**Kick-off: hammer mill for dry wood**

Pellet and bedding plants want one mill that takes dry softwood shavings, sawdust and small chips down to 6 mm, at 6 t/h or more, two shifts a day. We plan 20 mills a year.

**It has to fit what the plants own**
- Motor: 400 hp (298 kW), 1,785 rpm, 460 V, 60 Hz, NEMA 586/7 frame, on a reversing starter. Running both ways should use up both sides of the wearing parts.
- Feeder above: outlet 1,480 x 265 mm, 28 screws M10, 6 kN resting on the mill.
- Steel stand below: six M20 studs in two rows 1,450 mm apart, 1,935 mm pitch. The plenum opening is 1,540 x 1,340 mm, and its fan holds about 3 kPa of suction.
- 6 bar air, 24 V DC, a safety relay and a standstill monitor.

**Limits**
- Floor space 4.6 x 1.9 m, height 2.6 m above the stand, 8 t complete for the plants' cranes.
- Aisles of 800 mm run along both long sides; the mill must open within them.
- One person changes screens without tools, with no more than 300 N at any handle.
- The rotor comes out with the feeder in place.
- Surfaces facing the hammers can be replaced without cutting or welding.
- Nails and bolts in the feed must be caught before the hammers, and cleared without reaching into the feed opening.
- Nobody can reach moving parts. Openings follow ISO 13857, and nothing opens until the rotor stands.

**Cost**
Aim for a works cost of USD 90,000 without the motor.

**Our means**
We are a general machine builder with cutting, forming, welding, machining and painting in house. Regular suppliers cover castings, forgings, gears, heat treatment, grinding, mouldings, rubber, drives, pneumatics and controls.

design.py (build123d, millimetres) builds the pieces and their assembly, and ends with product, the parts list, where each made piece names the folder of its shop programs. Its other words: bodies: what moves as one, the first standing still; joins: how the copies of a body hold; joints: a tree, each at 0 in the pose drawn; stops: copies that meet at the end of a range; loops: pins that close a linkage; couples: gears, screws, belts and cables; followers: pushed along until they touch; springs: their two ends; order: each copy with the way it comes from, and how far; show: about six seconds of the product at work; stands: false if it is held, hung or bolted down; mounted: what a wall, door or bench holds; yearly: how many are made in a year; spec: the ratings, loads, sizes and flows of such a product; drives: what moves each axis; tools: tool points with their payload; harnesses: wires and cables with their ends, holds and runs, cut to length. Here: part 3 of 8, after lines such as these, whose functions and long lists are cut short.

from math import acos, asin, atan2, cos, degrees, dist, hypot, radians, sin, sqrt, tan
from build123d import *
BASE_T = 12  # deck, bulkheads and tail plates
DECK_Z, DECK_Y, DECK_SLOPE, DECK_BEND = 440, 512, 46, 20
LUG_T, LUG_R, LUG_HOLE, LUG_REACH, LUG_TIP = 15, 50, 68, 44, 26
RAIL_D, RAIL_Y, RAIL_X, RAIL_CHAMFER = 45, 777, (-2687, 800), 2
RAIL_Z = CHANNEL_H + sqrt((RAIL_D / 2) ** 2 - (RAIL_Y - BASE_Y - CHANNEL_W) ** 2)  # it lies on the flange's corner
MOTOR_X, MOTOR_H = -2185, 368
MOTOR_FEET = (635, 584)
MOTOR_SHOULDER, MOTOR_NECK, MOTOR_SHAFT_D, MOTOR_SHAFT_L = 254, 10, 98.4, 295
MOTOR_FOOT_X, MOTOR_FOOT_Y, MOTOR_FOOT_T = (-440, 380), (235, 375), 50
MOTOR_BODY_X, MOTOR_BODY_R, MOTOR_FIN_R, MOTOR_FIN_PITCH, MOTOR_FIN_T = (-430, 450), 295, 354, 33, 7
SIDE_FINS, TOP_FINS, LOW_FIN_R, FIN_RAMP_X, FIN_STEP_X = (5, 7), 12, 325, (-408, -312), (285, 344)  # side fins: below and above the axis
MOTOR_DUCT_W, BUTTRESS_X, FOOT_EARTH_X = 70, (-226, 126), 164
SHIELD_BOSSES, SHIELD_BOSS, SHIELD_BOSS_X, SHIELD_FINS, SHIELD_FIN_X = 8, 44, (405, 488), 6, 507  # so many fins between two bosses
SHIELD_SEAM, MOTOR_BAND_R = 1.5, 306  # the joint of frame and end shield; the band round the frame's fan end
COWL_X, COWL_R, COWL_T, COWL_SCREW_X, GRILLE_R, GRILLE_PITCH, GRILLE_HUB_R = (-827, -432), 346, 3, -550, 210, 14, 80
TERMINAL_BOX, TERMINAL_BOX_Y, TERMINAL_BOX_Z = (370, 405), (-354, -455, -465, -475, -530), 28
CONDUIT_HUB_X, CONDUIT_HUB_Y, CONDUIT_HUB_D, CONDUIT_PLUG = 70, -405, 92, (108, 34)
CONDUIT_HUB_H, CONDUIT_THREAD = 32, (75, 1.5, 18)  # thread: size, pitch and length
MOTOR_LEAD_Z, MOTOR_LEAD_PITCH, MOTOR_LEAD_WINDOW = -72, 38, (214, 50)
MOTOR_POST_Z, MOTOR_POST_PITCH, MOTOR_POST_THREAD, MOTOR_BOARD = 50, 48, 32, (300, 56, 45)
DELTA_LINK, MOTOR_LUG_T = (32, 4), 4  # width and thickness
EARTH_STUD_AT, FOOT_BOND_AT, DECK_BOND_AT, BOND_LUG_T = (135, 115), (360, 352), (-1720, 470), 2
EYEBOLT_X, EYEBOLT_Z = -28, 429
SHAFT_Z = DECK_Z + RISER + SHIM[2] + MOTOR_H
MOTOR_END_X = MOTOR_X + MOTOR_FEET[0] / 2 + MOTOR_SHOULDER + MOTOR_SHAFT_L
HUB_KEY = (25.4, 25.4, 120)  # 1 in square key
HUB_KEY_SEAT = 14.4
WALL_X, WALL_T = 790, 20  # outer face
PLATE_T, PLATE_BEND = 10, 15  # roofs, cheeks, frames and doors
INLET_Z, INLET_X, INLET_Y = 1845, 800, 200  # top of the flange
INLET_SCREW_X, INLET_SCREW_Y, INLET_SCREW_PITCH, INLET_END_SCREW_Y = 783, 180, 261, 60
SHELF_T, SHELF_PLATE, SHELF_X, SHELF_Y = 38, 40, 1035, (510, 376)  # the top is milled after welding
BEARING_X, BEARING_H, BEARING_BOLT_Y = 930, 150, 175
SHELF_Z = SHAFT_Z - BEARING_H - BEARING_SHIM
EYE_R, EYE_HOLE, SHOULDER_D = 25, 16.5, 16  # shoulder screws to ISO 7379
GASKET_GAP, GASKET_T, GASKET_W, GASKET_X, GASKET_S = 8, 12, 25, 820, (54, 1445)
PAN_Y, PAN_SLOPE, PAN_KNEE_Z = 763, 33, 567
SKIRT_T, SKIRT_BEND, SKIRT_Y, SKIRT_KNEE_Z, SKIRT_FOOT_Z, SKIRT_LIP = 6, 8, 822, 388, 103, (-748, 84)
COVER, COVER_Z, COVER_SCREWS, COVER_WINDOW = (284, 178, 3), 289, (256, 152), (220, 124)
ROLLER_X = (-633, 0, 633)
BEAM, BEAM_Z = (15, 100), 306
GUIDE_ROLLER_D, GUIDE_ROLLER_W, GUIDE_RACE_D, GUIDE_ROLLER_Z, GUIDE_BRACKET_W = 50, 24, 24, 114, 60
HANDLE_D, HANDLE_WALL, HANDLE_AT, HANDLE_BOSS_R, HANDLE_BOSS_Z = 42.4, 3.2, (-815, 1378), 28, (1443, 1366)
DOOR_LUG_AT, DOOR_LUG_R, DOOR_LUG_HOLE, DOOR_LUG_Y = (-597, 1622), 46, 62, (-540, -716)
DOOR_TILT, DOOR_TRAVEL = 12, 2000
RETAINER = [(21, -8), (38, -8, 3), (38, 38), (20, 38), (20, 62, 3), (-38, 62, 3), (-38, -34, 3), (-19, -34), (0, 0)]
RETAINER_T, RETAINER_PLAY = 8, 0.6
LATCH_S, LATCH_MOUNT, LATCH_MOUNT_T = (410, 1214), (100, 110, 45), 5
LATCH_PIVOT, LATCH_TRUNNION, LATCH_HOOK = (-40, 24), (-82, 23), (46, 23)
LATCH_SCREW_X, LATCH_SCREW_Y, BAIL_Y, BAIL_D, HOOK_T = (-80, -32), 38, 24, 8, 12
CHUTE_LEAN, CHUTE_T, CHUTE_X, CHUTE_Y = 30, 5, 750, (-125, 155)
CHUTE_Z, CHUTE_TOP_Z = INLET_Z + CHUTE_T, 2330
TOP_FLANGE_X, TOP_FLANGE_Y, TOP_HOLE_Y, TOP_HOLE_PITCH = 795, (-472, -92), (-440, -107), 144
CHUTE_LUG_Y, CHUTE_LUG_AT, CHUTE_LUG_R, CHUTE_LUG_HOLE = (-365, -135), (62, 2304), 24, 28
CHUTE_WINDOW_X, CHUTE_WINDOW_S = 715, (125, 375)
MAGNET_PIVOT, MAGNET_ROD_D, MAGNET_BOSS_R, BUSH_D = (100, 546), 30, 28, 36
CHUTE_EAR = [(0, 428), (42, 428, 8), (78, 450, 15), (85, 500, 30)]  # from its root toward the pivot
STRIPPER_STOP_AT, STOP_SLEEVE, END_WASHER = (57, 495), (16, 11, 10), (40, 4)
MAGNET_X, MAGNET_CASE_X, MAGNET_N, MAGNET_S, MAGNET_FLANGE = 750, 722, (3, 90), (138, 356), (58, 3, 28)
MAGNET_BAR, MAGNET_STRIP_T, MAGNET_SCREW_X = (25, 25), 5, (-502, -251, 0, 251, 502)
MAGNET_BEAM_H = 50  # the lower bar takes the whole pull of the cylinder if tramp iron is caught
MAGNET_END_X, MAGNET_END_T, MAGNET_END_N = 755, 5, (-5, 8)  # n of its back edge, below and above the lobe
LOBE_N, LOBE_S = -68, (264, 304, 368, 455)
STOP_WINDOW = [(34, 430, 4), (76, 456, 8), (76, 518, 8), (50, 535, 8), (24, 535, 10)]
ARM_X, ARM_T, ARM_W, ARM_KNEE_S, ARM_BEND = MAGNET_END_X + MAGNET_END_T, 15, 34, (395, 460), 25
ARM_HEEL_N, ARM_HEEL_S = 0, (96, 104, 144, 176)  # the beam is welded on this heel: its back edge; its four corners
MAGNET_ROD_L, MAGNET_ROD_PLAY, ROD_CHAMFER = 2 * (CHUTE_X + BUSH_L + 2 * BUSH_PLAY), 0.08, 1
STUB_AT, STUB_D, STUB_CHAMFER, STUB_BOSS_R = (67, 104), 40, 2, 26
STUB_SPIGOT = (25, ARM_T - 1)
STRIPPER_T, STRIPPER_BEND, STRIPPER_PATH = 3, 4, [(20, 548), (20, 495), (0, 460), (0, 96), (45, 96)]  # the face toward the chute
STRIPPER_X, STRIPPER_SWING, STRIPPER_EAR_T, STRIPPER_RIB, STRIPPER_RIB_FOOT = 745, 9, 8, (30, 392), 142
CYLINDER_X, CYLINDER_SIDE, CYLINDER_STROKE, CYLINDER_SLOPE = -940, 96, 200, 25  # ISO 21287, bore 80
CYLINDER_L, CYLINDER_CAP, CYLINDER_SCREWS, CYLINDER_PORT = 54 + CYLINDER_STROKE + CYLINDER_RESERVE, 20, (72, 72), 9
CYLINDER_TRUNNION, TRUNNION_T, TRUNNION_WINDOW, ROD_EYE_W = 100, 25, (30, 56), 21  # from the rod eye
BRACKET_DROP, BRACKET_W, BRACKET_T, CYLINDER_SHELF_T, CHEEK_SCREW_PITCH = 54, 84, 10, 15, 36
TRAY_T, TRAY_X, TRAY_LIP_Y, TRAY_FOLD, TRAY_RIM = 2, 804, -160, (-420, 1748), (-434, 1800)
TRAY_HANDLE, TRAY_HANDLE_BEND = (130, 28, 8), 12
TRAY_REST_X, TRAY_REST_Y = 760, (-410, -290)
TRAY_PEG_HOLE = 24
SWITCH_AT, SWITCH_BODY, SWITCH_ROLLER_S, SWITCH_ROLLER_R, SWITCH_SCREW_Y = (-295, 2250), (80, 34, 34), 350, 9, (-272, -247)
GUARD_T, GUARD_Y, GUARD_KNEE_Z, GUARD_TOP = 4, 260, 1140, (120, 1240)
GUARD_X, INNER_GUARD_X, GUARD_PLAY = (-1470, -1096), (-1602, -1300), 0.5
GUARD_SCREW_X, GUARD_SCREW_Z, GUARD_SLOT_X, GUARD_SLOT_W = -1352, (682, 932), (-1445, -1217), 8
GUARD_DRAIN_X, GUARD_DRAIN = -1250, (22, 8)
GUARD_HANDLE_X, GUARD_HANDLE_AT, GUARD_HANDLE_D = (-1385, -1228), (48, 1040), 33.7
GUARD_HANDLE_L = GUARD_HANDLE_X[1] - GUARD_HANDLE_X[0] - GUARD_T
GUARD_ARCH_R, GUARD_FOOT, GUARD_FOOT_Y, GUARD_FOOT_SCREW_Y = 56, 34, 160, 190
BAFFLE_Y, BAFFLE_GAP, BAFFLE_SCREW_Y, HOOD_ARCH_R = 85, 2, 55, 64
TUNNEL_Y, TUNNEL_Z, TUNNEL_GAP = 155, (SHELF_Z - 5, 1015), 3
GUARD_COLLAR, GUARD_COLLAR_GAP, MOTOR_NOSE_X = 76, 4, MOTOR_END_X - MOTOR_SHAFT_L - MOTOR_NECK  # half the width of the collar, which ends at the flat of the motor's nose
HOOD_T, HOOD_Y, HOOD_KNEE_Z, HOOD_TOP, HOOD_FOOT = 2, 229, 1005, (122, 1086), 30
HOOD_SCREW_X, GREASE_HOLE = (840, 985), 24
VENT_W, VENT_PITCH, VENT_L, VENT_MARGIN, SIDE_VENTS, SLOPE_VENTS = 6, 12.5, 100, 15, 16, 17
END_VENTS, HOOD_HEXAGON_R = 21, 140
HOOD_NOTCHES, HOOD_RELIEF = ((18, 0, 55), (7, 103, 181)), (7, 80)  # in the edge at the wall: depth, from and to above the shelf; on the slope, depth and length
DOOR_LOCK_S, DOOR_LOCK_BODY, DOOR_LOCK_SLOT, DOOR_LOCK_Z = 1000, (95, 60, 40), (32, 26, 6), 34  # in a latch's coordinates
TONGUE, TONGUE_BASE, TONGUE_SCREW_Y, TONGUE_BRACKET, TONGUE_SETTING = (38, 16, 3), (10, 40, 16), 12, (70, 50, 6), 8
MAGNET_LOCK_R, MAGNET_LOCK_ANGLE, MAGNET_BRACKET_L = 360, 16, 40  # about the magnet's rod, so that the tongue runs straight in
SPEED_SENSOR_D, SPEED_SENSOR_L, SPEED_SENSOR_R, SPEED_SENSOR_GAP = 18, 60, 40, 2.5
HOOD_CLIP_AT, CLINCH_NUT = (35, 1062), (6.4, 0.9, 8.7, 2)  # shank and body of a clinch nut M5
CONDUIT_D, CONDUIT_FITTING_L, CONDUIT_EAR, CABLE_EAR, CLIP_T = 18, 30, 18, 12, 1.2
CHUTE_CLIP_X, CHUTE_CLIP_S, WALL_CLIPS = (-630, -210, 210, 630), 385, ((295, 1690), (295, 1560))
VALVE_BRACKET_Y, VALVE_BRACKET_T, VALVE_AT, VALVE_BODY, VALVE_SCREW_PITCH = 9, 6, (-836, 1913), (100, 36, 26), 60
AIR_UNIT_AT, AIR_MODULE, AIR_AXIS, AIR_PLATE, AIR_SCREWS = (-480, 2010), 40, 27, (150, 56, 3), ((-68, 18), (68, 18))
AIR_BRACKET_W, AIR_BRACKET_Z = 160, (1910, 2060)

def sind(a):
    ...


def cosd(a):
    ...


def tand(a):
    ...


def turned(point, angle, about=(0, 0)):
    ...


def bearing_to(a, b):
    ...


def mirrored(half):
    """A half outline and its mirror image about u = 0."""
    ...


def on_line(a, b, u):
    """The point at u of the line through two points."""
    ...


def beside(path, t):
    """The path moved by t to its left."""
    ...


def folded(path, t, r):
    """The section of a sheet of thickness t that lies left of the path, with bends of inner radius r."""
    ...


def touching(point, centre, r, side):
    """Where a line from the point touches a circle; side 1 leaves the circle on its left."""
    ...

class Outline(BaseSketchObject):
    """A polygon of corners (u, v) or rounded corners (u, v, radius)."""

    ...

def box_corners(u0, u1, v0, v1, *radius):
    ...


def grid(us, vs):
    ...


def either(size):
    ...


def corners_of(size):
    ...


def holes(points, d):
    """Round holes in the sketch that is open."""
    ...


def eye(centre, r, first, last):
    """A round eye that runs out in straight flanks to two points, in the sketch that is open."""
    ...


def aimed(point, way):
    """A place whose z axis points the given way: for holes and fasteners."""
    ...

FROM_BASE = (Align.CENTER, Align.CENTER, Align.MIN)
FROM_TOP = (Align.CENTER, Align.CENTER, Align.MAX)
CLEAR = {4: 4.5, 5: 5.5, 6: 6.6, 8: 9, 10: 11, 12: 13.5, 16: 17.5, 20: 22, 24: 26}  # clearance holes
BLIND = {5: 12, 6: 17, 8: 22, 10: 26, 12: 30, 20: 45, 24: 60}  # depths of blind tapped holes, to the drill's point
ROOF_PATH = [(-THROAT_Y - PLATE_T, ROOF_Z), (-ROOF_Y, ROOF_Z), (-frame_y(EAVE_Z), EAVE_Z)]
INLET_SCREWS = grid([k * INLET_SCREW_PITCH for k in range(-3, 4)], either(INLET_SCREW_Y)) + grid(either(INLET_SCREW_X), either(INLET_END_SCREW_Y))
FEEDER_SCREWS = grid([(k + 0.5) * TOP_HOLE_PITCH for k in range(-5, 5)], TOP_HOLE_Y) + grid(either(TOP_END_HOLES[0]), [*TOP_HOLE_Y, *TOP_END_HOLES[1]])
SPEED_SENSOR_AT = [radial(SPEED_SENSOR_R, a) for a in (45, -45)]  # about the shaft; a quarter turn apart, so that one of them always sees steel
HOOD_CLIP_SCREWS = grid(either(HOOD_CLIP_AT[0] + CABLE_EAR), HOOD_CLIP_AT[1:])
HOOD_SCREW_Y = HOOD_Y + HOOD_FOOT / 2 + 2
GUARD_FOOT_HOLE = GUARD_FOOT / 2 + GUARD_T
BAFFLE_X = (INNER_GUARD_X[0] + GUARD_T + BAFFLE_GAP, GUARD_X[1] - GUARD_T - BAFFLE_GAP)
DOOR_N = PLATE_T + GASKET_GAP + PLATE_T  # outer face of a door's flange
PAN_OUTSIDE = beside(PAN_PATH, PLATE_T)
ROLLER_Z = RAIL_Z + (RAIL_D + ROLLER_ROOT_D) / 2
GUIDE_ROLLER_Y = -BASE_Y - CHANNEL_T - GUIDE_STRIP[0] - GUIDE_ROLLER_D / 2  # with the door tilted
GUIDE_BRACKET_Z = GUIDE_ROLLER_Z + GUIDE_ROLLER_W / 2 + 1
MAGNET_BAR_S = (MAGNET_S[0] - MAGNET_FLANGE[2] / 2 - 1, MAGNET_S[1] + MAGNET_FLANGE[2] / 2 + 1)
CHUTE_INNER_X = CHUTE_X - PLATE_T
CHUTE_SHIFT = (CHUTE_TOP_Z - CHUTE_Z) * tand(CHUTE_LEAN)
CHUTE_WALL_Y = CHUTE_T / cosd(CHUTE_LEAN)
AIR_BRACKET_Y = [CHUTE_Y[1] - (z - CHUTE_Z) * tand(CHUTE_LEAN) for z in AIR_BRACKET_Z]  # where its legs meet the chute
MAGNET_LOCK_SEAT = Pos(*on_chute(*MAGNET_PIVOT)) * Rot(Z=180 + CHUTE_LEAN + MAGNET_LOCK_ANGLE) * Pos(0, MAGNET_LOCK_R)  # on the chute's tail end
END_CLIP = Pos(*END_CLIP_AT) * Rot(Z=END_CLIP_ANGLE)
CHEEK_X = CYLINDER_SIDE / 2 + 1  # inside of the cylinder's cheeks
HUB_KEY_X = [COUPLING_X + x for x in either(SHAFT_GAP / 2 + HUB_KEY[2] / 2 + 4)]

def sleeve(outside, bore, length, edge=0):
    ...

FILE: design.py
def make_rail_retainer():
    """About the rail: it scrapes off the dust and keeps the door from being lifted off."""
    with BuildPart() as retainer:
        with BuildSketch():
            Outline(RETAINER)
            holes([(0, 0)], RAIL_D + 2 * RETAINER_PLAY)
        extrude(amount=RETAINER_T)
    return retainer.part


def make_roller_beam():
    with BuildPart() as beam:
        with BuildSketch():
            Outline(box_corners(PLATE_T - WALL_X, WALL_X - PLATE_T, BEAM_Z, BEAM_Z + BEAM[1]))
            holes(grid(ROLLER_X, [ROLLER_Z]), 16)  # M16
        extrude(amount=BEAM[0])
    return beam.part


def make_guide_bracket():
    """Level with the door tilted; the guide roller hangs under the origin, and the skirt lies toward -y."""
    root = (RAIL_Y + SKIRT_T - SKIRT_Y - (GUIDE_BRACKET_Z - RAIL_Z) * sind(DOOR_TILT)) / cosd(DOOR_TILT) - RAIL_Y - GUIDE_ROLLER_Y
    half = GUIDE_BRACKET_W / 2
    with BuildPart() as bracket:
        with BuildSketch():
            Outline([(-half, root), (half, root), (half, 18, 12), (-half, 18, 12)])
            holes([(0, 0)], 12)  # M12
        extrude(amount=BASE_T)
    return bracket.part


def make_roller_cover():
    with BuildPart() as cover:
        with BuildSketch():
            RectangleRounded(*COVER[:2], 8)
            holes(grid(either(COVER_SCREWS[0] / 2), either(COVER_SCREWS[1] / 2)), CLEAR[8])
        extrude(amount=COVER[2])
    return cover.part


def make_door_handle():
    return sleeve(HANDLE_D, HANDLE_D - 2 * HANDLE_WALL, 2 * (WALL_X - PLATE_T))


def make_handle_boss():
    with BuildPart() as boss:
        with BuildSketch():
            eye(HANDLE_AT, HANDLE_BOSS_R, *grid([-PAN_Y], HANDLE_BOSS_Z))
        extrude(amount=PLATE_T)
    return boss.part


def make_door_lug():
    knee = PAN_OUTSIDE[2]
    with BuildPart() as lug:
        with BuildSketch():
            eye(DOOR_LUG_AT, DOOR_LUG_R, *[(y, knee[1] + (y - knee[0]) * tand(PAN_SLOPE)) for y in DOOR_LUG_Y])
            holes([DOOR_LUG_AT], DOOR_LUG_HOLE)
        extrude(amount=LUG_T / 2, both=True)
    return lug.part


def make_latch_hook():
    """It lies on the door's flange, in the latch's coordinates; the U-bolt is laid over it, and pulls in its seat."""
    x, z = LATCH_HOOK
    with BuildPart() as hook:
        with BuildSketch(Plane.XZ):
            Outline([(DOOR_N, -LATCH_MOUNT[2]), (x, -LATCH_MOUNT[2]), (x, z + 6), (x - 6, z + 12), (DOOR_N, z + 12, 3)])
            holes([LATCH_HOOK], BAIL_D + 0.1)
        extrude(amount=HOOK_T / 2, both=True)
    return hook.part


def tongue_bracket(root, length):
    """About the tongue, which is set in its slots to the middle of the lock's mouth; its root lies toward +x."""
    with BuildPart() as bracket:
        with BuildSketch():
            Outline(box_corners(root - length, root, *either(TONGUE_BRACKET[1] / 2)))
            with Locations(*grid([0], either(TONGUE_SCREW_Y))):
                SlotCenterToCenter(TONGUE_SETTING, CLEAR[5], mode=Mode.SUBTRACT)
        extrude(amount=TONGUE_BRACKET[2])
    return bracket.part


def make_tongue_bracket():
    """It stands out past the door's flange."""
    return tongue_bracket(TONGUE_BRACKET[0] - DOOR_LOCK_BODY[2] / 2, TONGUE_BRACKET[0])


def make_long_gasket():
    with BuildPart() as strip:
        Box(2 * GASKET_X, GASKET_W, GASKET_T, align=FROM_TOP)
    return strip.part


def make_short_gasket():
    with BuildPart() as strip:
        Box(GASKET_W, GASKET_S[1] - GASKET_S[0] - 2 * GASKET_W, GASKET_T, align=FROM_TOP)
    return strip.part


# ==== Magnet section ====
def make_chute_foot():
    with BuildPart() as flange:
        with BuildSketch():
            RectangleRounded(2 * INLET_X, 2 * INLET_Y, 5)
            Outline(box_corners(-CHUTE_INNER_X, CHUTE_INNER_X, CHUTE_Y[0] + CHUTE_WALL_Y, CHUTE_Y[1] - CHUTE_WALL_Y - 3), mode=Mode.SUBTRACT)
            holes(INLET_SCREWS, CLEAR[10])
        extrude(amount=CHUTE_T)
    return flange.part


def make_feeder_flange():
    with BuildPart() as flange:
        with BuildSketch():
            Outline(box_corners(-TOP_FLANGE_X, TOP_FLANGE_X, *TOP_FLANGE_Y, 5))
            Outline(box_corners(-CHUTE_INNER_X, CHUTE_INNER_X, CHUTE_Y[0] - CHUTE_SHIFT + CHUTE_WALL_Y + 3, CHUTE_Y[1] - CHUTE_SHIFT - CHUTE_WALL_Y), mode=Mode.SUBTRACT)
            holes(FEEDER_SCREWS, 10)  # M10
        extrude(amount=PLATE_T)
    return flange.part


def pivot_ear(*back):
    """An ear that reaches from the corners at its back to the magnet's rod, in (n, s), in the sketch that is open."""
    Outline([*back, *CHUTE_EAR[1:], touching(CHUTE_EAR[-1][:2], MAGNET_PIVOT, MAGNET_BOSS_R, 1), touching(back[0], MAGNET_PIVOT, MAGNET_BOSS_R, -1)])
    with Locations(MAGNET_PIVOT):
        Circle(MAGNET_BOSS_R)
    holes([MAGNET_PIVOT], MAGNET_ROD_D + 0.3)


def chute_end_sketch():
    front, rear = CHUTE_Y
    with BuildSketch() as ear:
        pivot_ear((0, (CHUTE_TOP_Z - CHUTE_Z) / cosd(CHUTE_LEAN)), CHUTE_EAR[0])
        holes([STRIPPER_STOP_AT], CLEAR[10])
        mirror(about=Plane.YZ, mode=Mode.REPLACE)
    with BuildSketch() as end:
        Outline([(front, CHUTE_Z), (rear, CHUTE_Z), (rear - CHUTE_SHIFT, CHUTE_TOP_Z), (front - CHUTE_SHIFT, CHUTE_TOP_Z)])
        add(Pos(front, CHUTE_Z) * Rot(Z=CHUTE_LEAN) * ear.sketch)
    return end.sketch


def make_chute_drive_end():
    with BuildPart() as end:
        with BuildSketch():
            add(chute_end_sketch())
            holes(grid(SWITCH_SCREW_Y, SWITCH_AT[1:]), 5)  # M5
        extrude(amount=PLATE_T)
    return end.part


def make_chute_tail_end():
    with BuildPart() as end:
        with BuildSketch():
            add(chute_end_sketch())
            with Locations(MAGNET_LOCK_SEAT):
                holes(grid(LATCH_SCREW_X, either(LATCH_SCREW_Y)), 6)  # M6 for the magnet's lock
            with Locations(END_CLIP):
                holes([(0, CABLE_EAR)], 5)  # M5 for the clip of its cable
        extrude(amount=PLATE_T)
    return end.part


CHUTE_WALL_L = (CHUTE_TOP_Z - CHUTE_Z - CHUTE_T * sind(CHUTE_LEAN)) / cosd(CHUTE_LEAN)


def make_chute_front():
    with BuildPart() as wall:
        with BuildSketch():
            Outline(box_corners(-CHUTE_INNER_X, CHUTE_INNER_X, 0, CHUTE_WALL_L))
            Outline(box_corners(-CHUTE_WINDOW_X, CHUTE_WINDOW_X, *CHUTE_WINDOW_S, 10), mode=Mode.SUBTRACT)
        extrude(amount=-CHUTE_T)
    return wall.part


def make_chute_rear():
    with BuildPart() as wall:
        with BuildSketch():
            Outline(box_corners(-CHUTE_INNER_X, CHUTE_INNER_X, 0, CHUTE_WALL_L))
            holes(grid(CHUTE_CLIP_X, [CHUTE_CLIP_S + CONDUIT_EAR]), 5)  # M5
        extrude(amount=-CHUTE_T)
    return wall.part


def make_chute_lug():
    reach = CHUTE_LUG_AT[0]
    with BuildPart() as lug:
        with BuildSketch():
            eye((0, 0), CHUTE_LUG_R, (reach, CHUTE_LUG_R), (reach, -CHUTE_LUG_R - 16))
            holes([(0, 0)], CHUTE_LUG_HOLE)
        extrude(amount=PLATE_T)
    return lug.part


ARM_PATH = [STUB_AT, (STUB_AT[0], ARM_KNEE_S[0]), (MAGNET_PIVOT[0], ARM_KNEE_S[1]), MAGNET_PIVOT]  # its middle


def make_magnet_end():
    """In (n, s); its lobe works the limit switch, and its window clears the nut of the stripper's stop."""
    foot = MAGNET_BAR_S[0] + MAGNET_BAR[1] / 2  # it stands on the beam
    (below, above), edge = MAGNET_END_N, beside([(STUB_AT[0], foot), *ARM_PATH[1:]], -ARM_W / 4)
    with BuildPart() as end:
        with BuildSketch():
            Outline([*edge, (above, MAGNET_PIVOT[1], 8), *[(n, s, 12) for n, s in zip((above, LOBE_N, LOBE_N, below), reversed(LOBE_S))], (below, foot, 8)])
            with Locations(MAGNET_PIVOT):
                Circle(MAGNET_BOSS_R)
            holes([MAGNET_PIVOT], BUSH_D)
            Outline(STOP_WINDOW, mode=Mode.SUBTRACT)
        extrude(amount=MAGNET_END_T)
    return end.part


def make_magnet_arm():
    """In (n, s), cranked out from the magnet to its rod."""
    with BuildPart() as arm:
        with BuildSketch():
            Outline(folded(beside(ARM_PATH, -ARM_W / 2), ARM_W, ARM_BEND))
            Outline([(STUB_AT[0], ARM_HEEL_S[0]), *[(ARM_HEEL_N, s, 6) for s in ARM_HEEL_S[1:3]], (STUB_AT[0], ARM_HEEL_S[3])])
            with Locations(MAGNET_PIVOT):
                Circle(MAGNET_BOSS_R)
            with Locations(STUB_AT):
                Circle(STUB_BOSS_R)
            holes([MAGNET_PIVOT], BUSH_D)
            holes([STUB_AT], STUB_SPIGOT[0] + 0.4)
        extrude(amount=ARM_T)
    return arm.part


def make_magnet_bar():
    with BuildPart() as bar:
        Box(2 * MAGNET_END_X, MAGNET_BAR[1], MAGNET_BAR[0], align=FROM_TOP)
        with Locations(*grid(MAGNET_SCREW_X, [0])):
            Hole(10 / 2)  # M10
    return bar.part


def make_magnet_beam():
    with BuildPart() as beam:
        Box(2 * ARM_X, MAGNET_BAR[1], MAGNET_BEAM_H, align=FROM_TOP)
        with Locations(*grid(MAGNET_SCREW_X, [0])):
            Hole(10 / 2, BLIND[10])  # M10
    return beam.part


def make_magnet_strip():
    with BuildPart() as strip:
        with BuildSketch():
            Rectangle(2 * MAGNET_X, MAGNET_BAR[1])
            holes(grid(MAGNET_SCREW_X, [0]), CLEAR[10])
        extrude(amount=MAGNET_STRIP_T)
    return strip.part


def make_magnet_bracket():
    """It stands on the magnet's tail end, and carries the tongue of its lock."""
    return tongue_bracket(CHUTE_X + DOOR_LOCK_Z - ARM_X, MAGNET_BRACKET_L)


STUB_L = -CYLINDER_X - ROD_EYE_W / 2 - 2 - ARM_X - ARM_T


def make_arm_stub():
    with BuildPart() as stub:
        Cylinder(STUB_D / 2, STUB_L, align=FROM_BASE)
        chamfer(stub.edges().sort_by(Axis.Z)[-1], STUB_CHAMFER)
        Cylinder(STUB_SPIGOT[0] / 2, STUB_SPIGOT[1], align=FROM_TOP)
        chamfer(stub.edges().sort_by(Axis.Z)[0], STUB_CHAMFER)
        with Locations((0, 0, STUB_L)):
            Hole(12 / 2, BLIND[12])  # M12
    return stub.part


def make_magnet_rod():
    with BuildPart() as rod:
        Cylinder((MAGNET_ROD_D - MAGNET_ROD_PLAY) / 2, MAGNET_ROD_L)
        chamfer(rod.edges().filter_by(GeomType.CIRCLE), ROD_CHAMFER)
        with Locations(*[aimed((0, 0, way * MAGNET_ROD_L / 2), (0, 0, way)) for way in (-1, 1)]):
            Hole(12 / 2, BLIND[12])  # M12
    return rod.part


def make_stop_sleeve():
    return sleeve(*STOP_SLEEVE)

def make_end_washer():
    return sleeve(END_WASHER[0], CLEAR[12], END_WASHER[1])


def make_stripper_plate():
    """It lies over the chute's window; its foot is flanged and its head joggled for stiffness; the head is narrower, to pass between the ears of the chute."""
    (_, high), *_, (_, low) = STRIPPER_PATH
    head, step = CHUTE_INNER_X - 1, CHUTE_EAR[0][1] - 8
    with BuildPart() as plate:
        with BuildSketch(Plane.ZY):
            Outline(folded(STRIPPER_PATH, STRIPPER_T, STRIPPER_BEND))
        extrude(amount=STRIPPER_X, both=True)
        with BuildSketch():
            Outline(mirrored([(STRIPPER_X, low), (STRIPPER_X, step, 4), (head, step), (head, high, 4)]))
        extrude(amount=MAGNET_PIVOT[0], mode=Mode.INTERSECT)
    return plate.part


def make_stripper_ear():
    """In (n, s). It runs down the plate's edge as a rib, beside the magnet; its slot ends the plate's swing on the stop sleeve."""
    ends = [turned(STRIPPER_STOP_AT, a, MAGNET_PIVOT) for a in (1, -STRIPPER_SWING)]
    top, crest, root, *_ = beside(STRIPPER_PATH, STRIPPER_T)
    with BuildPart() as ear:
        with BuildSketch():
            pivot_ear((top[0], top[1] - 5), (*crest, STRIPPER_BEND + STRIPPER_T), (*root, STRIPPER_BEND), (STRIPPER_T, STRIPPER_RIB_FOOT), (STRIPPER_RIB[0], STRIPPER_RIB_FOOT, 10), (*STRIPPER_RIB, 20))
            with Locations(((ends[0][0] + ends[1][0]) / 2, (ends[0][1] + ends[1][1]) / 2)):
                SlotOverall(dist(*ends) + STOP_SLEEVE[0], STOP_SLEEVE[0] + 1, rotation=bearing_to(*ends), mode=Mode.SUBTRACT)
        extrude(amount=STRIPPER_EAR_T)
    return ear.part


def make_cylinder_shelf():
    with BuildPart() as shelf:
        with BuildSketch():
            Outline(box_corners(-CHEEK_X, -CHUTE_X - CYLINDER_X, *either(BRACKET_W / 2)))
        extrude(amount=CYLINDER_SHELF_T)
        with Locations(*[aimed((-CHEEK_X, y, CYLINDER_SHELF_T / 2), (-1, 0, 0)) for y in either(CHEEK_SCREW_PITCH / 2)]):
            Hole(8 / 2, BLIND[8])  # M8
    return shelf.part


def make_trunnion_block():
    """It takes the front face of an ISO 21287 cylinder of bore 80, and swings between the cheeks."""
    with BuildPart() as block:
        with BuildSketch():
            RectangleRounded(CYLINDER_SIDE, CYLINDER_SIDE, 4)
            RectangleRounded(*TRUNNION_WINDOW, 10, mode=Mode.SUBTRACT)  # the rod eye passes through
            holes(corners_of(CYLINDER_SCREWS), CLEAR[10])
        extrude(amount=TRUNNION_T / 2, both=True)
        with Locations(*[aimed((way * CYLINDER_SIDE / 2, 0, 0), (way, 0, 0)) for way in (-1, 1)]):
            Hole(12 / 2, BLIND[12])  # M12
    return block.part


def cheek_sketch(drop):
    """About the cylinder's trunnion, with the shelf toward +x."""
    with BuildSketch() as cheek:
        Outline([(drop, -BRACKET_W / 2), (drop, BRACKET_W / 2), (-45, BRACKET_W / 2 - 14, 10), (-45, -BRACKET_W / 2, 10)])
        holes([(0, 0)], SHOULDER_D)
    return cheek.sketch


def make_cylinder_cheek():
    with BuildPart() as cheek:
        extrude(cheek_sketch(BRACKET_DROP), amount=BRACKET_T)
    return cheek.part


CHEEK_SCREWS = grid([BRACKET_DROP + CYLINDER_SHELF_T / 2], either(CHEEK_SCREW_PITCH / 2))


def make_outer_cheek():
    with BuildPart() as cheek:
        with BuildSketch():
            add(cheek_sketch(BRACKET_DROP + CYLINDER_SHELF_T + 3))
            holes(CHEEK_SCREWS, CLEAR[8])
        extrude(amount=BRACKET_T)
    return cheek.part


def make_shelf_gusset():
    root = -CHUTE_X - CYLINDER_X
    with BuildPart() as gusset:
        with BuildSketch():
            Outline([(10 - CHEEK_X, 0), (root, 0), (root, 30), (root - 50, 30), (10 - CHEEK_X, 6)])
        extrude(amount=BRACKET_T)
    return gusset.part


def make_valve_bracket():
    root, (x, z), (length, height, _) = -CHUTE_X, VALVE_AT, VALVE_BODY
    with BuildPart() as bracket:
        with BuildSketch():
            Outline([(root, CHUTE_Z + 4), (root, z + height / 2), (x - length / 2 + 8, z + height / 2), (x - length / 2 + 8, z - 8), (-INLET_X, CHUTE_Z + 4)])
            holes(grid([x + u for u in either(VALVE_SCREW_PITCH / 2)], [z]), 4)  # M4
        extrude(amount=VALVE_BRACKET_T)
    return bracket.part


def make_air_bracket():
    """It gives the air service unit an upright face on the chute's leaning back."""
    (outer, inner), (low, high) = AIR_BRACKET_Y, AIR_BRACKET_Z
    with BuildPart() as bracket:
        with BuildSketch(Plane.YZ.offset(AIR_UNIT_AT[0])):
            Outline(folded([(inner, high), (outer, high), (outer, low)], CHUTE_T, CHUTE_T))
        extrude(amount=AIR_BRACKET_W / 2, both=True)
        with Locations(*[aimed((AIR_UNIT_AT[0] + u, outer + CHUTE_T, AIR_UNIT_AT[1] + v), (0, 1, 0)) for u, v in AIR_SCREWS]):
            Hole(5 / 2, CHUTE_T)  # M5
    return bracket.part


TRAY_PATH = [TRAY_RIM, TRAY_FOLD, (-INLET_Y - 4, CHUTE_Z), (TRAY_LIP_Y, CHUTE_Z)]  # underside


def make_tray_rest():
    """It stands on the roof's slope, under an end of the iron tray."""
    with BuildPart() as rest:
        with BuildSketch():
            Outline([*[on_line(*ROOF_PATH[1:], y) for y in TRAY_REST_Y], *[(*on_line(*TRAY_PATH[1:3], y), 12) for y in reversed(TRAY_REST_Y)]])
        extrude(amount=PLATE_T)
    return rest.part


def make_iron_tray():
    """It lies loose on its rests, with its lip hooked over the heads of the chute's screws; it is lifted off them and drawn out by its handle."""
    with BuildPart() as tray:
        with BuildSketch(Plane.YZ):
            Outline(folded(TRAY_PATH, TRAY_T, TRAY_T))
        extrude(amount=TRAY_X - TRAY_T, both=True)
        with Locations(*[(x, y, CHUTE_Z + TRAY_T) for x, y in INLET_SCREWS if y == -INLET_SCREW_Y]):
            Hole(TRAY_PEG_HOLE / 2, TRAY_T)
    return tray.part


def make_tray_end():
    with BuildPart() as end:
        with BuildSketch():
            Outline([TRAY_RIM, (*TRAY_FOLD, 2 * TRAY_T), TRAY_PATH[2], (TRAY_PATH[2][0], CHUTE_Z + 8)])
        extrude(amount=TRAY_T)
    return end.part


def make_tray_handle():
    """A bent rod whose ends stand on y = 0."""
    span, reach, d = TRAY_HANDLE
    with BuildPart() as handle:
        with BuildLine():
            FilletPolyline((-span / 2, 0), (-span / 2, -reach), (span / 2, -reach), (span / 2, 0), radius=TRAY_HANDLE_BEND)
        with BuildSketch(Plane.XZ):
            with Locations((-span / 2, 0)):
                Circle(d / 2)
        sweep()
    return handle.part


# ==== Guards ====
GUARD_PATH = mirrored([(GUARD_Y, DECK_Z), (GUARD_Y, GUARD_KNEE_Z), GUARD_TOP])  # outside
INNER_GUARD_PATH = beside(GUARD_PATH, GUARD_T + GUARD_PLAY)
HOOD_PATH = mirrored([(-HOOD_Y - HOOD_FOOT, SHELF_Z), (HOOD_T - HOOD_Y, SHELF_Z), (HOOD_T - HOOD_Y, HOOD_KNEE_Z), (-HOOD_TOP[0], HOOD_TOP[1] - HOOD_T)])  # inside
TUNNEL_L = -SHELF_X - TUNNEL_GAP - GUARD_X[1]
GUARD_COLLAR_X = MOTOR_NOSE_X + GUARD_COLLAR_GAP
VENT_Z = [SHELF_Z + 16 + k * VENT_PITCH for k in range(SIDE_VENTS)]


def make_coupling_guard():
    """Slots let it telescope over the inner guard."""
    with BuildPart() as guard:
        with BuildSketch(Plane.YZ.offset(GUARD_X[0])):
            Outline(folded(GUARD_PATH, GUARD_T, GUARD_T))
        extrude(amount=GUARD_X[1] - GUARD_X[0])
        with BuildSketch(Plane.XZ):
            with Locations(*grid([sum(GUARD_SLOT_X) / 2], GUARD_SCREW_Z)):
                SlotOverall(GUARD_SLOT_X[1] - GUARD_SLOT_X[0], GUARD_SLOT_W)
            with Locations((GUARD_DRAIN_X, DECK_Z)):
                RectangleRounded(GUARD_DRAIN[0], 2 * GUARD_DRAIN[1], 4)
        extrude(amount=GUARD_Y, both=True, mode=Mode.SUBTRACT)
    return guard.part


def make_inner_guard():
    with BuildPart() as guard:
        with BuildSketch(Plane.YZ.offset(INNER_GUARD_X[0])):
            Outline(folded(INNER_GUARD_PATH, GUARD_T, GUARD_T))
        extrude(amount=INNER_GUARD_X[1] - INNER_GUARD_X[0])
        with BuildSketch(Plane.XZ):
            with Locations(*grid([GUARD_SCREW_X], GUARD_SCREW_Z)):
                Circle(6 / 2)  # M6
        extrude(amount=GUARD_Y, both=True, mode=Mode.SUBTRACT)
    return guard.part


def arch(r, bottom):
    """The opening by which a guard drops over the shaft, in the sketch that is open."""
    holes([(0, SHAFT_Z)], 2 * r)
    Outline(box_corners(-r, r, bottom, SHAFT_Z), mode=Mode.SUBTRACT)


def guard_end(path):
    """It closes a hood at x = 0; its foot points to +x."""
    inside = beside(path, GUARD_T)
    with BuildPart() as end:
        with BuildSketch(Plane.XZ):
            Outline(folded([(-GUARD_T, GUARD_TOP[1]), (-GUARD_T, DECK_Z), (GUARD_FOOT, DECK_Z)], GUARD_T, GUARD_T))
        extrude(amount=GUARD_Y, both=True)
        with BuildSketch(Plane.YZ):
            Outline([inside[0], *[(*p, GUARD_T) for p in inside[1:-1]], inside[-1]])
            arch(GUARD_ARCH_R, DECK_Z)
        extrude(amount=GUARD_FOOT, both=True, mode=Mode.INTERSECT)
        with BuildSketch(Plane.YZ.offset(-GUARD_T)):  # two feet are left
            Outline(box_corners(-GUARD_FOOT_Y, GUARD_FOOT_Y, DECK_Z, DECK_Z + 2 * GUARD_T))
        extrude(amount=GUARD_FOOT + GUARD_T, mode=Mode.SUBTRACT)
        with Locations(*[(GUARD_FOOT_HOLE, y, DECK_Z + GUARD_T) for y in either(GUARD_FOOT_SCREW_Y)]):
            Hole(CLEAR[10] / 2, GUARD_T)
    return end.part


def make_guard_mill_end():
    return guard_end(GUARD_PATH)


def make_guard_motor_end():
    return guard_end(INNER_GUARD_PATH)


def make_guard_baffle():
    """It stands on the deck and closes an arch under the shaft."""
    with BuildPart() as baffle:
        with BuildSketch(Plane.XZ):
            Outline(folded([(0, SHAFT_Z), (0, DECK_Z), (GUARD_FOOT, DECK_Z)], GUARD_T, GUARD_T))
        extrude(amount=BAFFLE_Y, both=True)
        with Locations(aimed((GUARD_T, 0, SHAFT_Z), (1, 0, 0))):
            Hole(GUARD_ARCH_R, GUARD_T)
        with Locations(*[(GUARD_FOOT_HOLE, y, DECK_Z + GUARD_T) for y in either(BAFFLE_SCREW_Y)]):
            Hole(CLEAR[10] / 2, GUARD_T)
    return baffle.part


def make_guard_collar():
    """It covers the motor's shaft from the guard to the motor's nose, and drops over it with the guard."""
    with BuildPart() as collar:
        with BuildSketch():
            Outline(folded(mirrored([(GUARD_COLLAR, GUARD_T + GUARD_COLLAR_GAP - GUARD_COLLAR), (GUARD_COLLAR, GUARD_COLLAR)]), GUARD_T, GUARD_T))
        extrude(amount=INNER_GUARD_X[0] - GUARD_COLLAR_X)
    return collar.part


def make_collar_floor():
    """It reaches from the baffle through the guard's arch, and closes the collar under the shaft."""
    neck, shoulder = GUARD_ARCH_R - GUARD_COLLAR_GAP, INNER_GUARD_X[0] - BAFFLE_GAP
    with BuildPart() as floor:
        with BuildSketch():
            Outline([(x, y, *r) for y, x, *r in mirrored([(neck, BAFFLE_X[0]), (neck, shoulder), (GUARD_COLLAR, shoulder, 2), (GUARD_COLLAR, GUARD_COLLAR_X, 2)])])
        extrude(amount=GUARD_T)
    return floor.part


def make_guard_tunnel():
    with BuildPart() as tunnel:
        with BuildSketch():
            Outline(folded(mirrored([(TUNNEL_Y, TUNNEL_Z[0]), (TUNNEL_Y, TUNNEL_Z[1])]), GUARD_T, GUARD_T))
        extrude(amount=TUNNEL_L)
    return tunnel.part


def make_tunnel_floor():
    """It stands out from the drive end's shelf and closes the guard's tunnel under the shaft."""
    with BuildPart() as floor:
        with BuildSketch():
            Outline([(0, -TUNNEL_Y), (0, TUNNEL_Y), (-TUNNEL_L, TUNNEL_Y, 5), (-TUNNEL_L, -TUNNEL_Y, 5)])
        extrude(amount=-PLATE_T)
    return floor.part


def make_guard_handle_boss():
    out, z = GUARD_HANDLE_AT
    with BuildPart() as boss:
        with BuildSketch():
            eye((-GUARD_Y - out, z), GUARD_HANDLE_D / 2 + 6, (-GUARD_Y, z + 58), (-GUARD_Y, z - 16))
        extrude(amount=GUARD_T)
    return boss.part


def make_guard_handle():
    return sleeve(GUARD_HANDLE_D, GUARD_HANDLE_D - 2 * HANDLE_WALL, GUARD_HANDLE_L)


def make_bearing_hood():
    """The tail's, with two columns of vents in each side and a row in each slope."""
    middle, knee, top = (WALL_X + SHELF_X) / 2, HOOD_PATH[2], HOOD_PATH[3]
    slope = Pos(middle, (knee[0] + top[0]) / 2, (knee[1] + top[1]) / 2) * Rot(X=bearing_to(knee, top))
    with BuildPart() as hood:
        with BuildSketch(Plane.YZ.offset(WALL_X)):
            Outline(folded(HOOD_PATH, HOOD_T, HOOD_T))
        extrude(amount=SHELF_X - WALL_X)
        with BuildSketch(Plane.XZ):
            with Locations(*grid([SHELF_X - VENT_MARGIN - VENT_L / 2], VENT_Z)):
                SlotOverall(VENT_L, VENT_W)
            for z in VENT_Z:  # the inner column keeps its margin to the notches
                short = sum(deep for deep, low, high in HOOD_NOTCHES if low < z - SHELF_Z < high + VENT_PITCH)
                with Locations((WALL_X + VENT_MARGIN + (VENT_L + short) / 2, z)):
                    SlotOverall(VENT_L - short, VENT_W)
            for deep, low, high in HOOD_NOTCHES:
                Outline(box_corners(WALL_X, WALL_X + deep, SHELF_Z + low, SHELF_Z + high))
        extrude(amount=HOOD_Y + HOOD_FOOT, both=True, mode=Mode.SUBTRACT)
        with BuildSketch(slope, Pos(2 * middle, 0, 0) * Rot(Z=180) * slope * Rot(Z=180)):
            with GridLocations(VENT_PITCH, 0, SLOPE_VENTS, 1):
                SlotOverall(VENT_L, VENT_W, rotation=90)
            with Locations((WALL_X - middle, 0)):
                Rectangle(2 * HOOD_RELIEF[0], HOOD_RELIEF[1])
        extrude(amount=2 * HOOD_T, both=True, mode=Mode.SUBTRACT)
        with Locations(*[(x, y, SHELF_Z + HOOD_T) for x, y in grid(HOOD_SCREW_X, either(HOOD_SCREW_Y))]):
            Hole(CLEAR[8] / 2, HOOD_T)
        with Locations((BEARING_X, 0, HOOD_TOP[1])):
            Hole(GREASE_HOLE / 2, HOOD_T)  # for the grease gun
    return hood.part


HOOD_END = [HOOD_PATH[1], *[(*p, HOOD_T) for p in HOOD_PATH[2:-2]], HOOD_PATH[-2]]


def make_hood_drive_end():
    with BuildPart() as end:
        with BuildSketch():
            Outline(HOOD_END)
            with Locations(*grid(either(HOOD_Y - VENT_MARGIN - VENT_L / 2), VENT_Z)):
                SlotOverall(VENT_L, VENT_W, mode=Mode.SUBTRACT)
            arch(HOOD_ARCH_R, SHELF_Z)
        extrude(amount=HOOD_T)
    return end.part


def make_hood_tail_end():
    """Its vents leave a plain hexagon over the end of the shaft."""
    taper = (HOOD_Y - HOOD_TOP[0]) / (HOOD_TOP[1] - HOOD_KNEE_Z)
    with BuildPart() as end:
        with BuildSketch():
            Outline(HOOD_END)
            for z in [VENT_Z[0] + k * VENT_PITCH for k in range(END_VENTS)]:
                inner, outer = round(HOOD_HEXAGON_R - abs(z - SHAFT_Z) * tand(30)), round(HOOD_Y - VENT_MARGIN - max(0, z + VENT_W - HOOD_KNEE_Z) * taper)
                with Locations(*grid(either((inner + outer) / 2), [z])):
                    SlotOverall(outer - inner, VENT_W, mode=Mode.SUBTRACT)
            holes([(y, SHAFT_Z + z) for y, z in SPEED_SENSOR_AT], SPEED_SENSOR_D + 6)
            holes(HOOD_CLIP_SCREWS, CLINCH_NUT[0])
        extrude(amount=HOOD_T)
    return end.part


# ==== Bought units ====
def motor_fins(section, crest):
    """Fins of that section, cut back to a crest of points (x, r)."""
    first, last = crest[0][0], crest[-1][0]
    with BuildPart() as fins:
        extrude(Plane.YZ.offset(first) * section, amount=last - first)
        with BuildSketch():
            Outline([(first, 0), *crest, (last, 0)])
        revolve(axis=Axis.X, mode=Mode.INTERSECT)
    return fins.part


def motor_end_shield():
    """The drive end's, with its bearing cap, fins and bolts, and the seam to the frame."""
    front, nose, pitch = MOTOR_BODY_X[1], MOTOR_NOSE_X - MOTOR_X, 360 / SHIELD_BOSSES
    boss_r = LOW_FIN_R + 12 - SHIELD_BOSS / 2
    with BuildSketch() as fins:
        with Locations(*[Rot(Z=pitch * (k + (i + 1) / (SHIELD_FINS + 1))) for k in range(SHIELD_BOSSES) for i in range(SHIELD_FINS)]):
            Outline(box_corners(200, MOTOR_FIN_R, *either(MOTOR_FIN_T / 2)))
    with BuildPart() as shield:
        with BuildSketch():
            Outline([(front - 14, 0), (front - 14, LOW_FIN_R + 2), (front + 14, LOW_FIN_R + 2, 5), (front + 18, MOTOR_BODY_R - 10, 10), (front + 70, 190, 60), (front + 85, 115, 8), (nose, 110, 4), (nose, 0)])
        revolve(axis=Axis.X)
        add(motor_fins(fins.sketch, [(front, LOW_FIN_R), (SHIELD_FIN_X, LOW_FIN_R, 15), (SHIELD_FIN_X + 20, 190)]))
        with BuildSketch(Plane.YZ.offset(SHIELD_BOSS_X[0])):
            with PolarLocations(boss_r, SHIELD_BOSSES):
                RectangleRounded(SHIELD_BOSS, SHIELD_BOSS, 7)
        extrude(amount=SHIELD_BOSS_X[1] - SHIELD_BOSS_X[0])
        with BuildSketch(Plane.YZ.offset(SHIELD_BOSS_X[1])):
            with PolarLocations(boss_r, SHIELD_BOSSES):
                RegularPolygon(HEX[16][0] / 2, 6, major_radius=False)
        extrude(amount=HEX[16][1])
        with BuildSketch(Plane.YZ.offset(front)):
            Circle(MOTOR_FIN_R)
            Circle(LOW_FIN_R + 1, mode=Mode.SUBTRACT)
        extrude(amount=-SHIELD_SEAM, mode=Mode.SUBTRACT)
    return shield.part


def make_motor_frame():
    """About its axis, midway between its feet, with the shaft toward +x."""
    (rear, front), (inner, outer), foot_top = MOTOR_BODY_X, MOTOR_FOOT_Y, MOTOR_FOOT_T - MOTOR_H
    fin_z, step = [(k + 0.5) * MOTOR_FIN_PITCH for k in range(-SIDE_FINS[0], SIDE_FINS[1])], [(FIN_STEP_X[0], MOTOR_FIN_R), (FIN_STEP_X[1], LOW_FIN_R), (front, LOW_FIN_R)]
    with BuildSketch() as side:
        with Locations(*grid([0], fin_z)):
            Rectangle(2 * MOTOR_FIN_R, MOTOR_FIN_T)
    with BuildSketch() as top:
        with GridLocations(MOTOR_FIN_PITCH, 0, TOP_FINS, 1):
            Rectangle(MOTOR_FIN_T, 2 * MOTOR_FIN_R)
        Outline(box_corners(-MOTOR_FIN_R, MOTOR_FIN_R, -MOTOR_FIN_R, 0), mode=Mode.SUBTRACT)
        with PolarLocations(MOTOR_BODY_R, 2, 45, 90, endpoint=True):  # ducts for the inner air
            RectangleRounded(2 * (MOTOR_FIN_R - MOTOR_BODY_R - 2), MOTOR_DUCT_W, 12)
    with BuildPart() as motor:
        with BuildSketch(Plane.YZ.offset(rear)):
            Circle(MOTOR_BODY_R)
        extrude(amount=front - rear)
        with BuildSketch(Plane.YZ.offset(rear)):
            Circle(MOTOR_BAND_R)
        extrude(amount=FIN_RAMP_X[0] - rear)
        with BuildSketch(Plane.YZ.offset(rear)):  # the shell runs down into the feet
            Outline(mirrored([(150, -230), (inner + 4, foot_top), (inner + 22, foot_top), (inner + 12, -235, 40), (MOTOR_BODY_R + 4, fin_z[0] - 26, 20), (MOTOR_BODY_R + 4, fin_z[0])]))
        extrude(amount=MOTOR_FOOT_X[1] - 12 - rear)
        add(motor_fins(side.sketch, [(rear, MOTOR_BODY_R + 16), (FIN_RAMP_X[0], MOTOR_BODY_R + 16), (FIN_RAMP_X[1], MOTOR_FIN_R), *step]))
        add(motor_fins(top.sketch, [(rear, LOW_FIN_R), (FIN_RAMP_X[0], MOTOR_FIN_R), *step]))
        add(motor_end_shield())
        with BuildSketch(Plane.XY.offset(-MOTOR_H)):  # feet
            for way in (-1, 1):
                Outline(box_corners(*MOTOR_FOOT_X, way * inner, way * outer, 8))
            holes(grid(either(MOTOR_FEET[0] / 2), either(MOTOR_FEET[1] / 2)), 30)
        extrude(amount=MOTOR_FOOT_T)
        for x0, x1 in (BUTTRESS_X, (rear, rear + 30)):
            with BuildSketch(Plane.YZ.offset(x0)):
                Outline(mirrored([(150, -220), (inner + 12, foot_top), (outer - 6, foot_top), (MOTOR_BODY_R - 18, -186)]))
            extrude(amount=x1 - x0)
        with Locations((*FOOT_BOND_AT, foot_top)):
            Hole(10 / 2, BLIND[10])  # M10 for the bonding lead
        with BuildSketch(Plane.XZ.offset(outer)):  # the earthing terminal
            with Locations((FOOT_EARTH_X, foot_top - 14)):
                SlotOverall(56, 24)
        extrude(amount=3)
        with BuildSketch(Plane.XZ.offset(outer + 3)):
            with Locations(*grid([FOOT_EARTH_X + x for x in either(14)], [foot_top - 14])):
                RegularPolygon(HEX[10][0] / 2, 6, major_radius=False)
        extrude(amount=HEX[10][1])
        with Locations((EYEBOLT_X, 0, MOTOR_BODY_R - 10)):
            Cylinder(48, EYEBOLT_Z - 63 - MOTOR_BODY_R, align=FROM_BASE)
        with Locations((0, TERMINAL_BOX_Y[0], TERMINAL_BOX_Z)):  # seat of the terminal box
            Box(220, 100, 220, align=(Align.CENTER, Align.MIN, Align.CENTER))
        with Locations(Rot(Y=90)):
            Cylinder(MOTOR_SHAFT_D / 2 + 6.5, 4 * front, mode=Mode.SUBTRACT)
    return motor.part


def make_motor_cowl():
    rear, front = COWL_X
    with BuildPart() as cowl:
        with BuildSketch():
            Outline(folded([(front, COWL_R), (rear + 24, COWL_R), (rear, GRILLE_R + 25), (rear, 0)], COWL_T, 22))
            with Locations((rear + 1, GRILLE_R + 6), (rear + 1, GRILLE_HUB_R - 6)):  # beads round the grille and its hub
                Circle(5)
        revolve(axis=Axis.X)
        with BuildSketch(Plane.YZ.offset(rear)):
            with GridLocations(0, GRILLE_PITCH, 1, 2 * GRILLE_R // GRILLE_PITCH - 1):
                Rectangle(2 * GRILLE_R, 8)
            Circle(GRILLE_R, mode=Mode.INTERSECT)
            Circle(GRILLE_HUB_R, mode=Mode.SUBTRACT)
            Rectangle(10, 2 * GRILLE_R, mode=Mode.SUBTRACT)
        extrude(amount=COWL_T, mode=Mode.SUBTRACT)
        with BuildSketch(Plane.YZ.offset(MOTOR_BODY_X[0])):  # lugs to the frame
            with PolarLocations(COWL_R - 32, 4, 45):
                Rectangle(60, 30)
        extrude(amount=COWL_SCREW_X - 15 - MOTOR_BODY_X[0])
        with Locations(*[Rot(X=a) * Pos(COWL_SCREW_X, 0, COWL_R - 1) for a in range(45, 360, 90)]):  # screws on washers
            Cylinder(13, 2.5, align=FROM_BASE)
            Cylinder(8, 8, align=FROM_BASE)
    return cowl.part


def octagon(width, height, corner, *radius):
    u, v = width / 2, height / 2
    return mirrored([(u - corner, -v, *radius), (u, corner - v, *radius), (u, v - corner, *radius), (u - corner, v, *radius)])


def box_face(y):
    return Plane(origin=(0, y, TERMINAL_BOX_Z), x_dir=(1, 0, 0), z_dir=(0, -1, 0))


TERMINAL_BOX_SCREWS = corners_of([size - 32 for size in TERMINAL_BOX])
BOX_SEAT = box_face(TERMINAL_BOX_Y[0]).location
WINDING_ENDS = ("U1", "W2", "V1", "U2", "W1", "V2")  # linked in pairs, for delta
TERMINAL_POSTS, LEAD_ROOTS = [[BOX_SEAT * Pos((k - 2.5) * pitch, z, out) for k in range(len(WINDING_ENDS))]
                              for pitch, z, out in ((MOTOR_POST_PITCH, MOTOR_POST_Z, MOTOR_BOARD[2]), (MOTOR_LEAD_PITCH, MOTOR_LEAD_Z, 0))]
CONDUIT_HUBS = [Pos(x, CONDUIT_HUB_Y, TERMINAL_BOX_Z + TERMINAL_BOX[1] / 2 + CONDUIT_HUB_H) for x in either(CONDUIT_HUB_X)]


def make_motor_terminal_box():
    width, height = TERMINAL_BOX
    seat_y, flange_y, joint_y, _, _ = TERMINAL_BOX_Y
    with BuildPart() as box:
        with BuildSketch(box_face(seat_y)):
            Outline(octagon(width - 14, height - 40, 22))
        with BuildSketch(box_face(flange_y)):
            Outline(octagon(width - 8, height - 12, 22))
        loft(ruled=True)
        with BuildSketch(box_face(flange_y)):
            RectangleRounded(width, height, 8)
            holes(TERMINAL_BOX_SCREWS, 10)  # M10
        extrude(amount=flange_y - joint_y)
        with Locations(*CONDUIT_HUBS):
            Cylinder(CONDUIT_HUB_D / 2, 2 * CONDUIT_HUB_H, align=FROM_TOP)
            Cylinder(CONDUIT_THREAD[0] / 2, 3 * CONDUIT_HUB_H, align=FROM_TOP, mode=Mode.SUBTRACT)  # M75 x 1.5 for the site's conduits
        with BuildSketch(box_face(seat_y - 8)):
            Outline(octagon(width - 40, height - 64, 34))
        extrude(amount=seat_y - joint_y, mode=Mode.SUBTRACT)
        with BuildSketch(box_face(seat_y)):  # the winding's leads come in here
            with Locations((0, MOTOR_LEAD_Z)):
                RectangleRounded(*MOTOR_LEAD_WINDOW, 10)
        extrude(amount=8, mode=Mode.SUBTRACT)
        with BuildSketch(box_face(seat_y)):  # terminal board with six posts
            with Locations((0, MOTOR_POST_Z)):
                Rectangle(*MOTOR_BOARD[:2])
        extrude(amount=MOTOR_BOARD[2])
        with Locations(*TERMINAL_POSTS):
            Hole(16 / 2, MOTOR_POST_THREAD)  # M16
        with BuildSketch(box_face(seat_y)):  # stud M12 for the site's earth conductor
            with Locations(EARTH_STUD_AT):
                Circle(12 / 2)
        extrude(amount=40)
        with BuildSketch(box_face(flange_y)):
            with Locations(*TERMINAL_BOX_SCREWS):
                Circle(10 / 2)
        extrude(amount=-8, mode=Mode.SUBTRACT)
    return box.part


def make_motor_hub_plug():
    """A ribbed plug shuts each hub until the site's conduit is screwed in."""
    with BuildPart() as plug:
        with BuildSketch():
            Circle(CONDUIT_PLUG[0] / 2)
            with PolarLocations(CONDUIT_PLUG[0] / 2, 8, 22.5):
                Rectangle(5, 12)
        extrude(amount=CONDUIT_PLUG[1])
        Cylinder(CONDUIT_THREAD[0] / 2, CONDUIT_THREAD[2], align=FROM_TOP)
    return plug.part


def make_motor_delta_link():
    width, thick = DELTA_LINK
    with BuildPart() as link:
        with BuildSketch():
            SlotCenterToCenter(MOTOR_POST_PITCH, width)
            holes(grid(either(MOTOR_POST_PITCH / 2), [0]), 16.5)
        extrude(amount=thick)
    return link.part


def make_motor_box_lid():
    width, height = TERMINAL_BOX
    _, _, joint_y, lid_y, crown_y = TERMINAL_BOX_Y
    with BuildPart() as lid:
        with BuildSketch(box_face(joint_y)):
            RectangleRounded(width, height, 8)
            holes(TERMINAL_BOX_SCREWS, CLEAR[10])
        extrude(amount=joint_y - lid_y)
        for wall, y, mode in ((0, lid_y, Mode.ADD), (8, joint_y, Mode.SUBTRACT)):
            with BuildSketch(box_face(y)):
                Outline(octagon(width - 22 - 2 * wall, height - 30 - 2 * wall, 38, 16))
            with BuildSketch(box_face(crown_y + wall)):
                Outline(octagon(width - 44 - 2 * wall, height - 84 - 2 * wall, 20, 24))
            loft(ruled=True, mode=mode)
        fillet(lid.faces().sort_by(Axis.Y)[0].edges(), 8)
    return lid.part


def make_motor_eyebolt():
    with BuildPart() as eyebolt:
        Torus(45, 13, rotation=(90, 0, 0))
        with Locations((0, 0, -73)):
            Cone(40, 22, 27, align=FROM_BASE)
    return eyebolt.part


def make_motor_shaft():
    """Along z, in the mill's x, with its fan."""
    shoulder, fan = MOTOR_END_X - MOTOR_SHAFT_L, MOTOR_X + COWL_X[0] + 150
    with BuildPart() as shaft:
        with BuildSketch(Plane.XZ):
            Outline([(0, fan), (MOTOR_SHAFT_D / 2 + 6, fan), (MOTOR_SHAFT_D / 2 + 6, shoulder), (MOTOR_SHAFT_D / 2, shoulder), (MOTOR_SHAFT_D / 2, MOTOR_END_X), (0, MOTOR_END_X)])
        revolve(axis=Axis.Z)
        with Locations((0, 0, fan + 130)):
            Cylinder(GRILLE_R + 50, 8, align=FROM_BASE)
        with Locations((0, 0, fan + 20)):
            with PolarLocations(GRILLE_R - 40, 9):
                Box(170, 6, 112, align=FROM_BASE)
        with BuildSketch(Plane.XZ.offset(HUB_KEY_SEAT - MOTOR_SHAFT_D / 2)):
            with Locations((0, HUB_KEY_X[0])):
                SlotOverall(HUB_KEY[2], HUB_KEY[0], rotation=90)
        extrude(amount=-HUB_KEY_SEAT, mode=Mode.SUBTRACT)
    return shaft.part
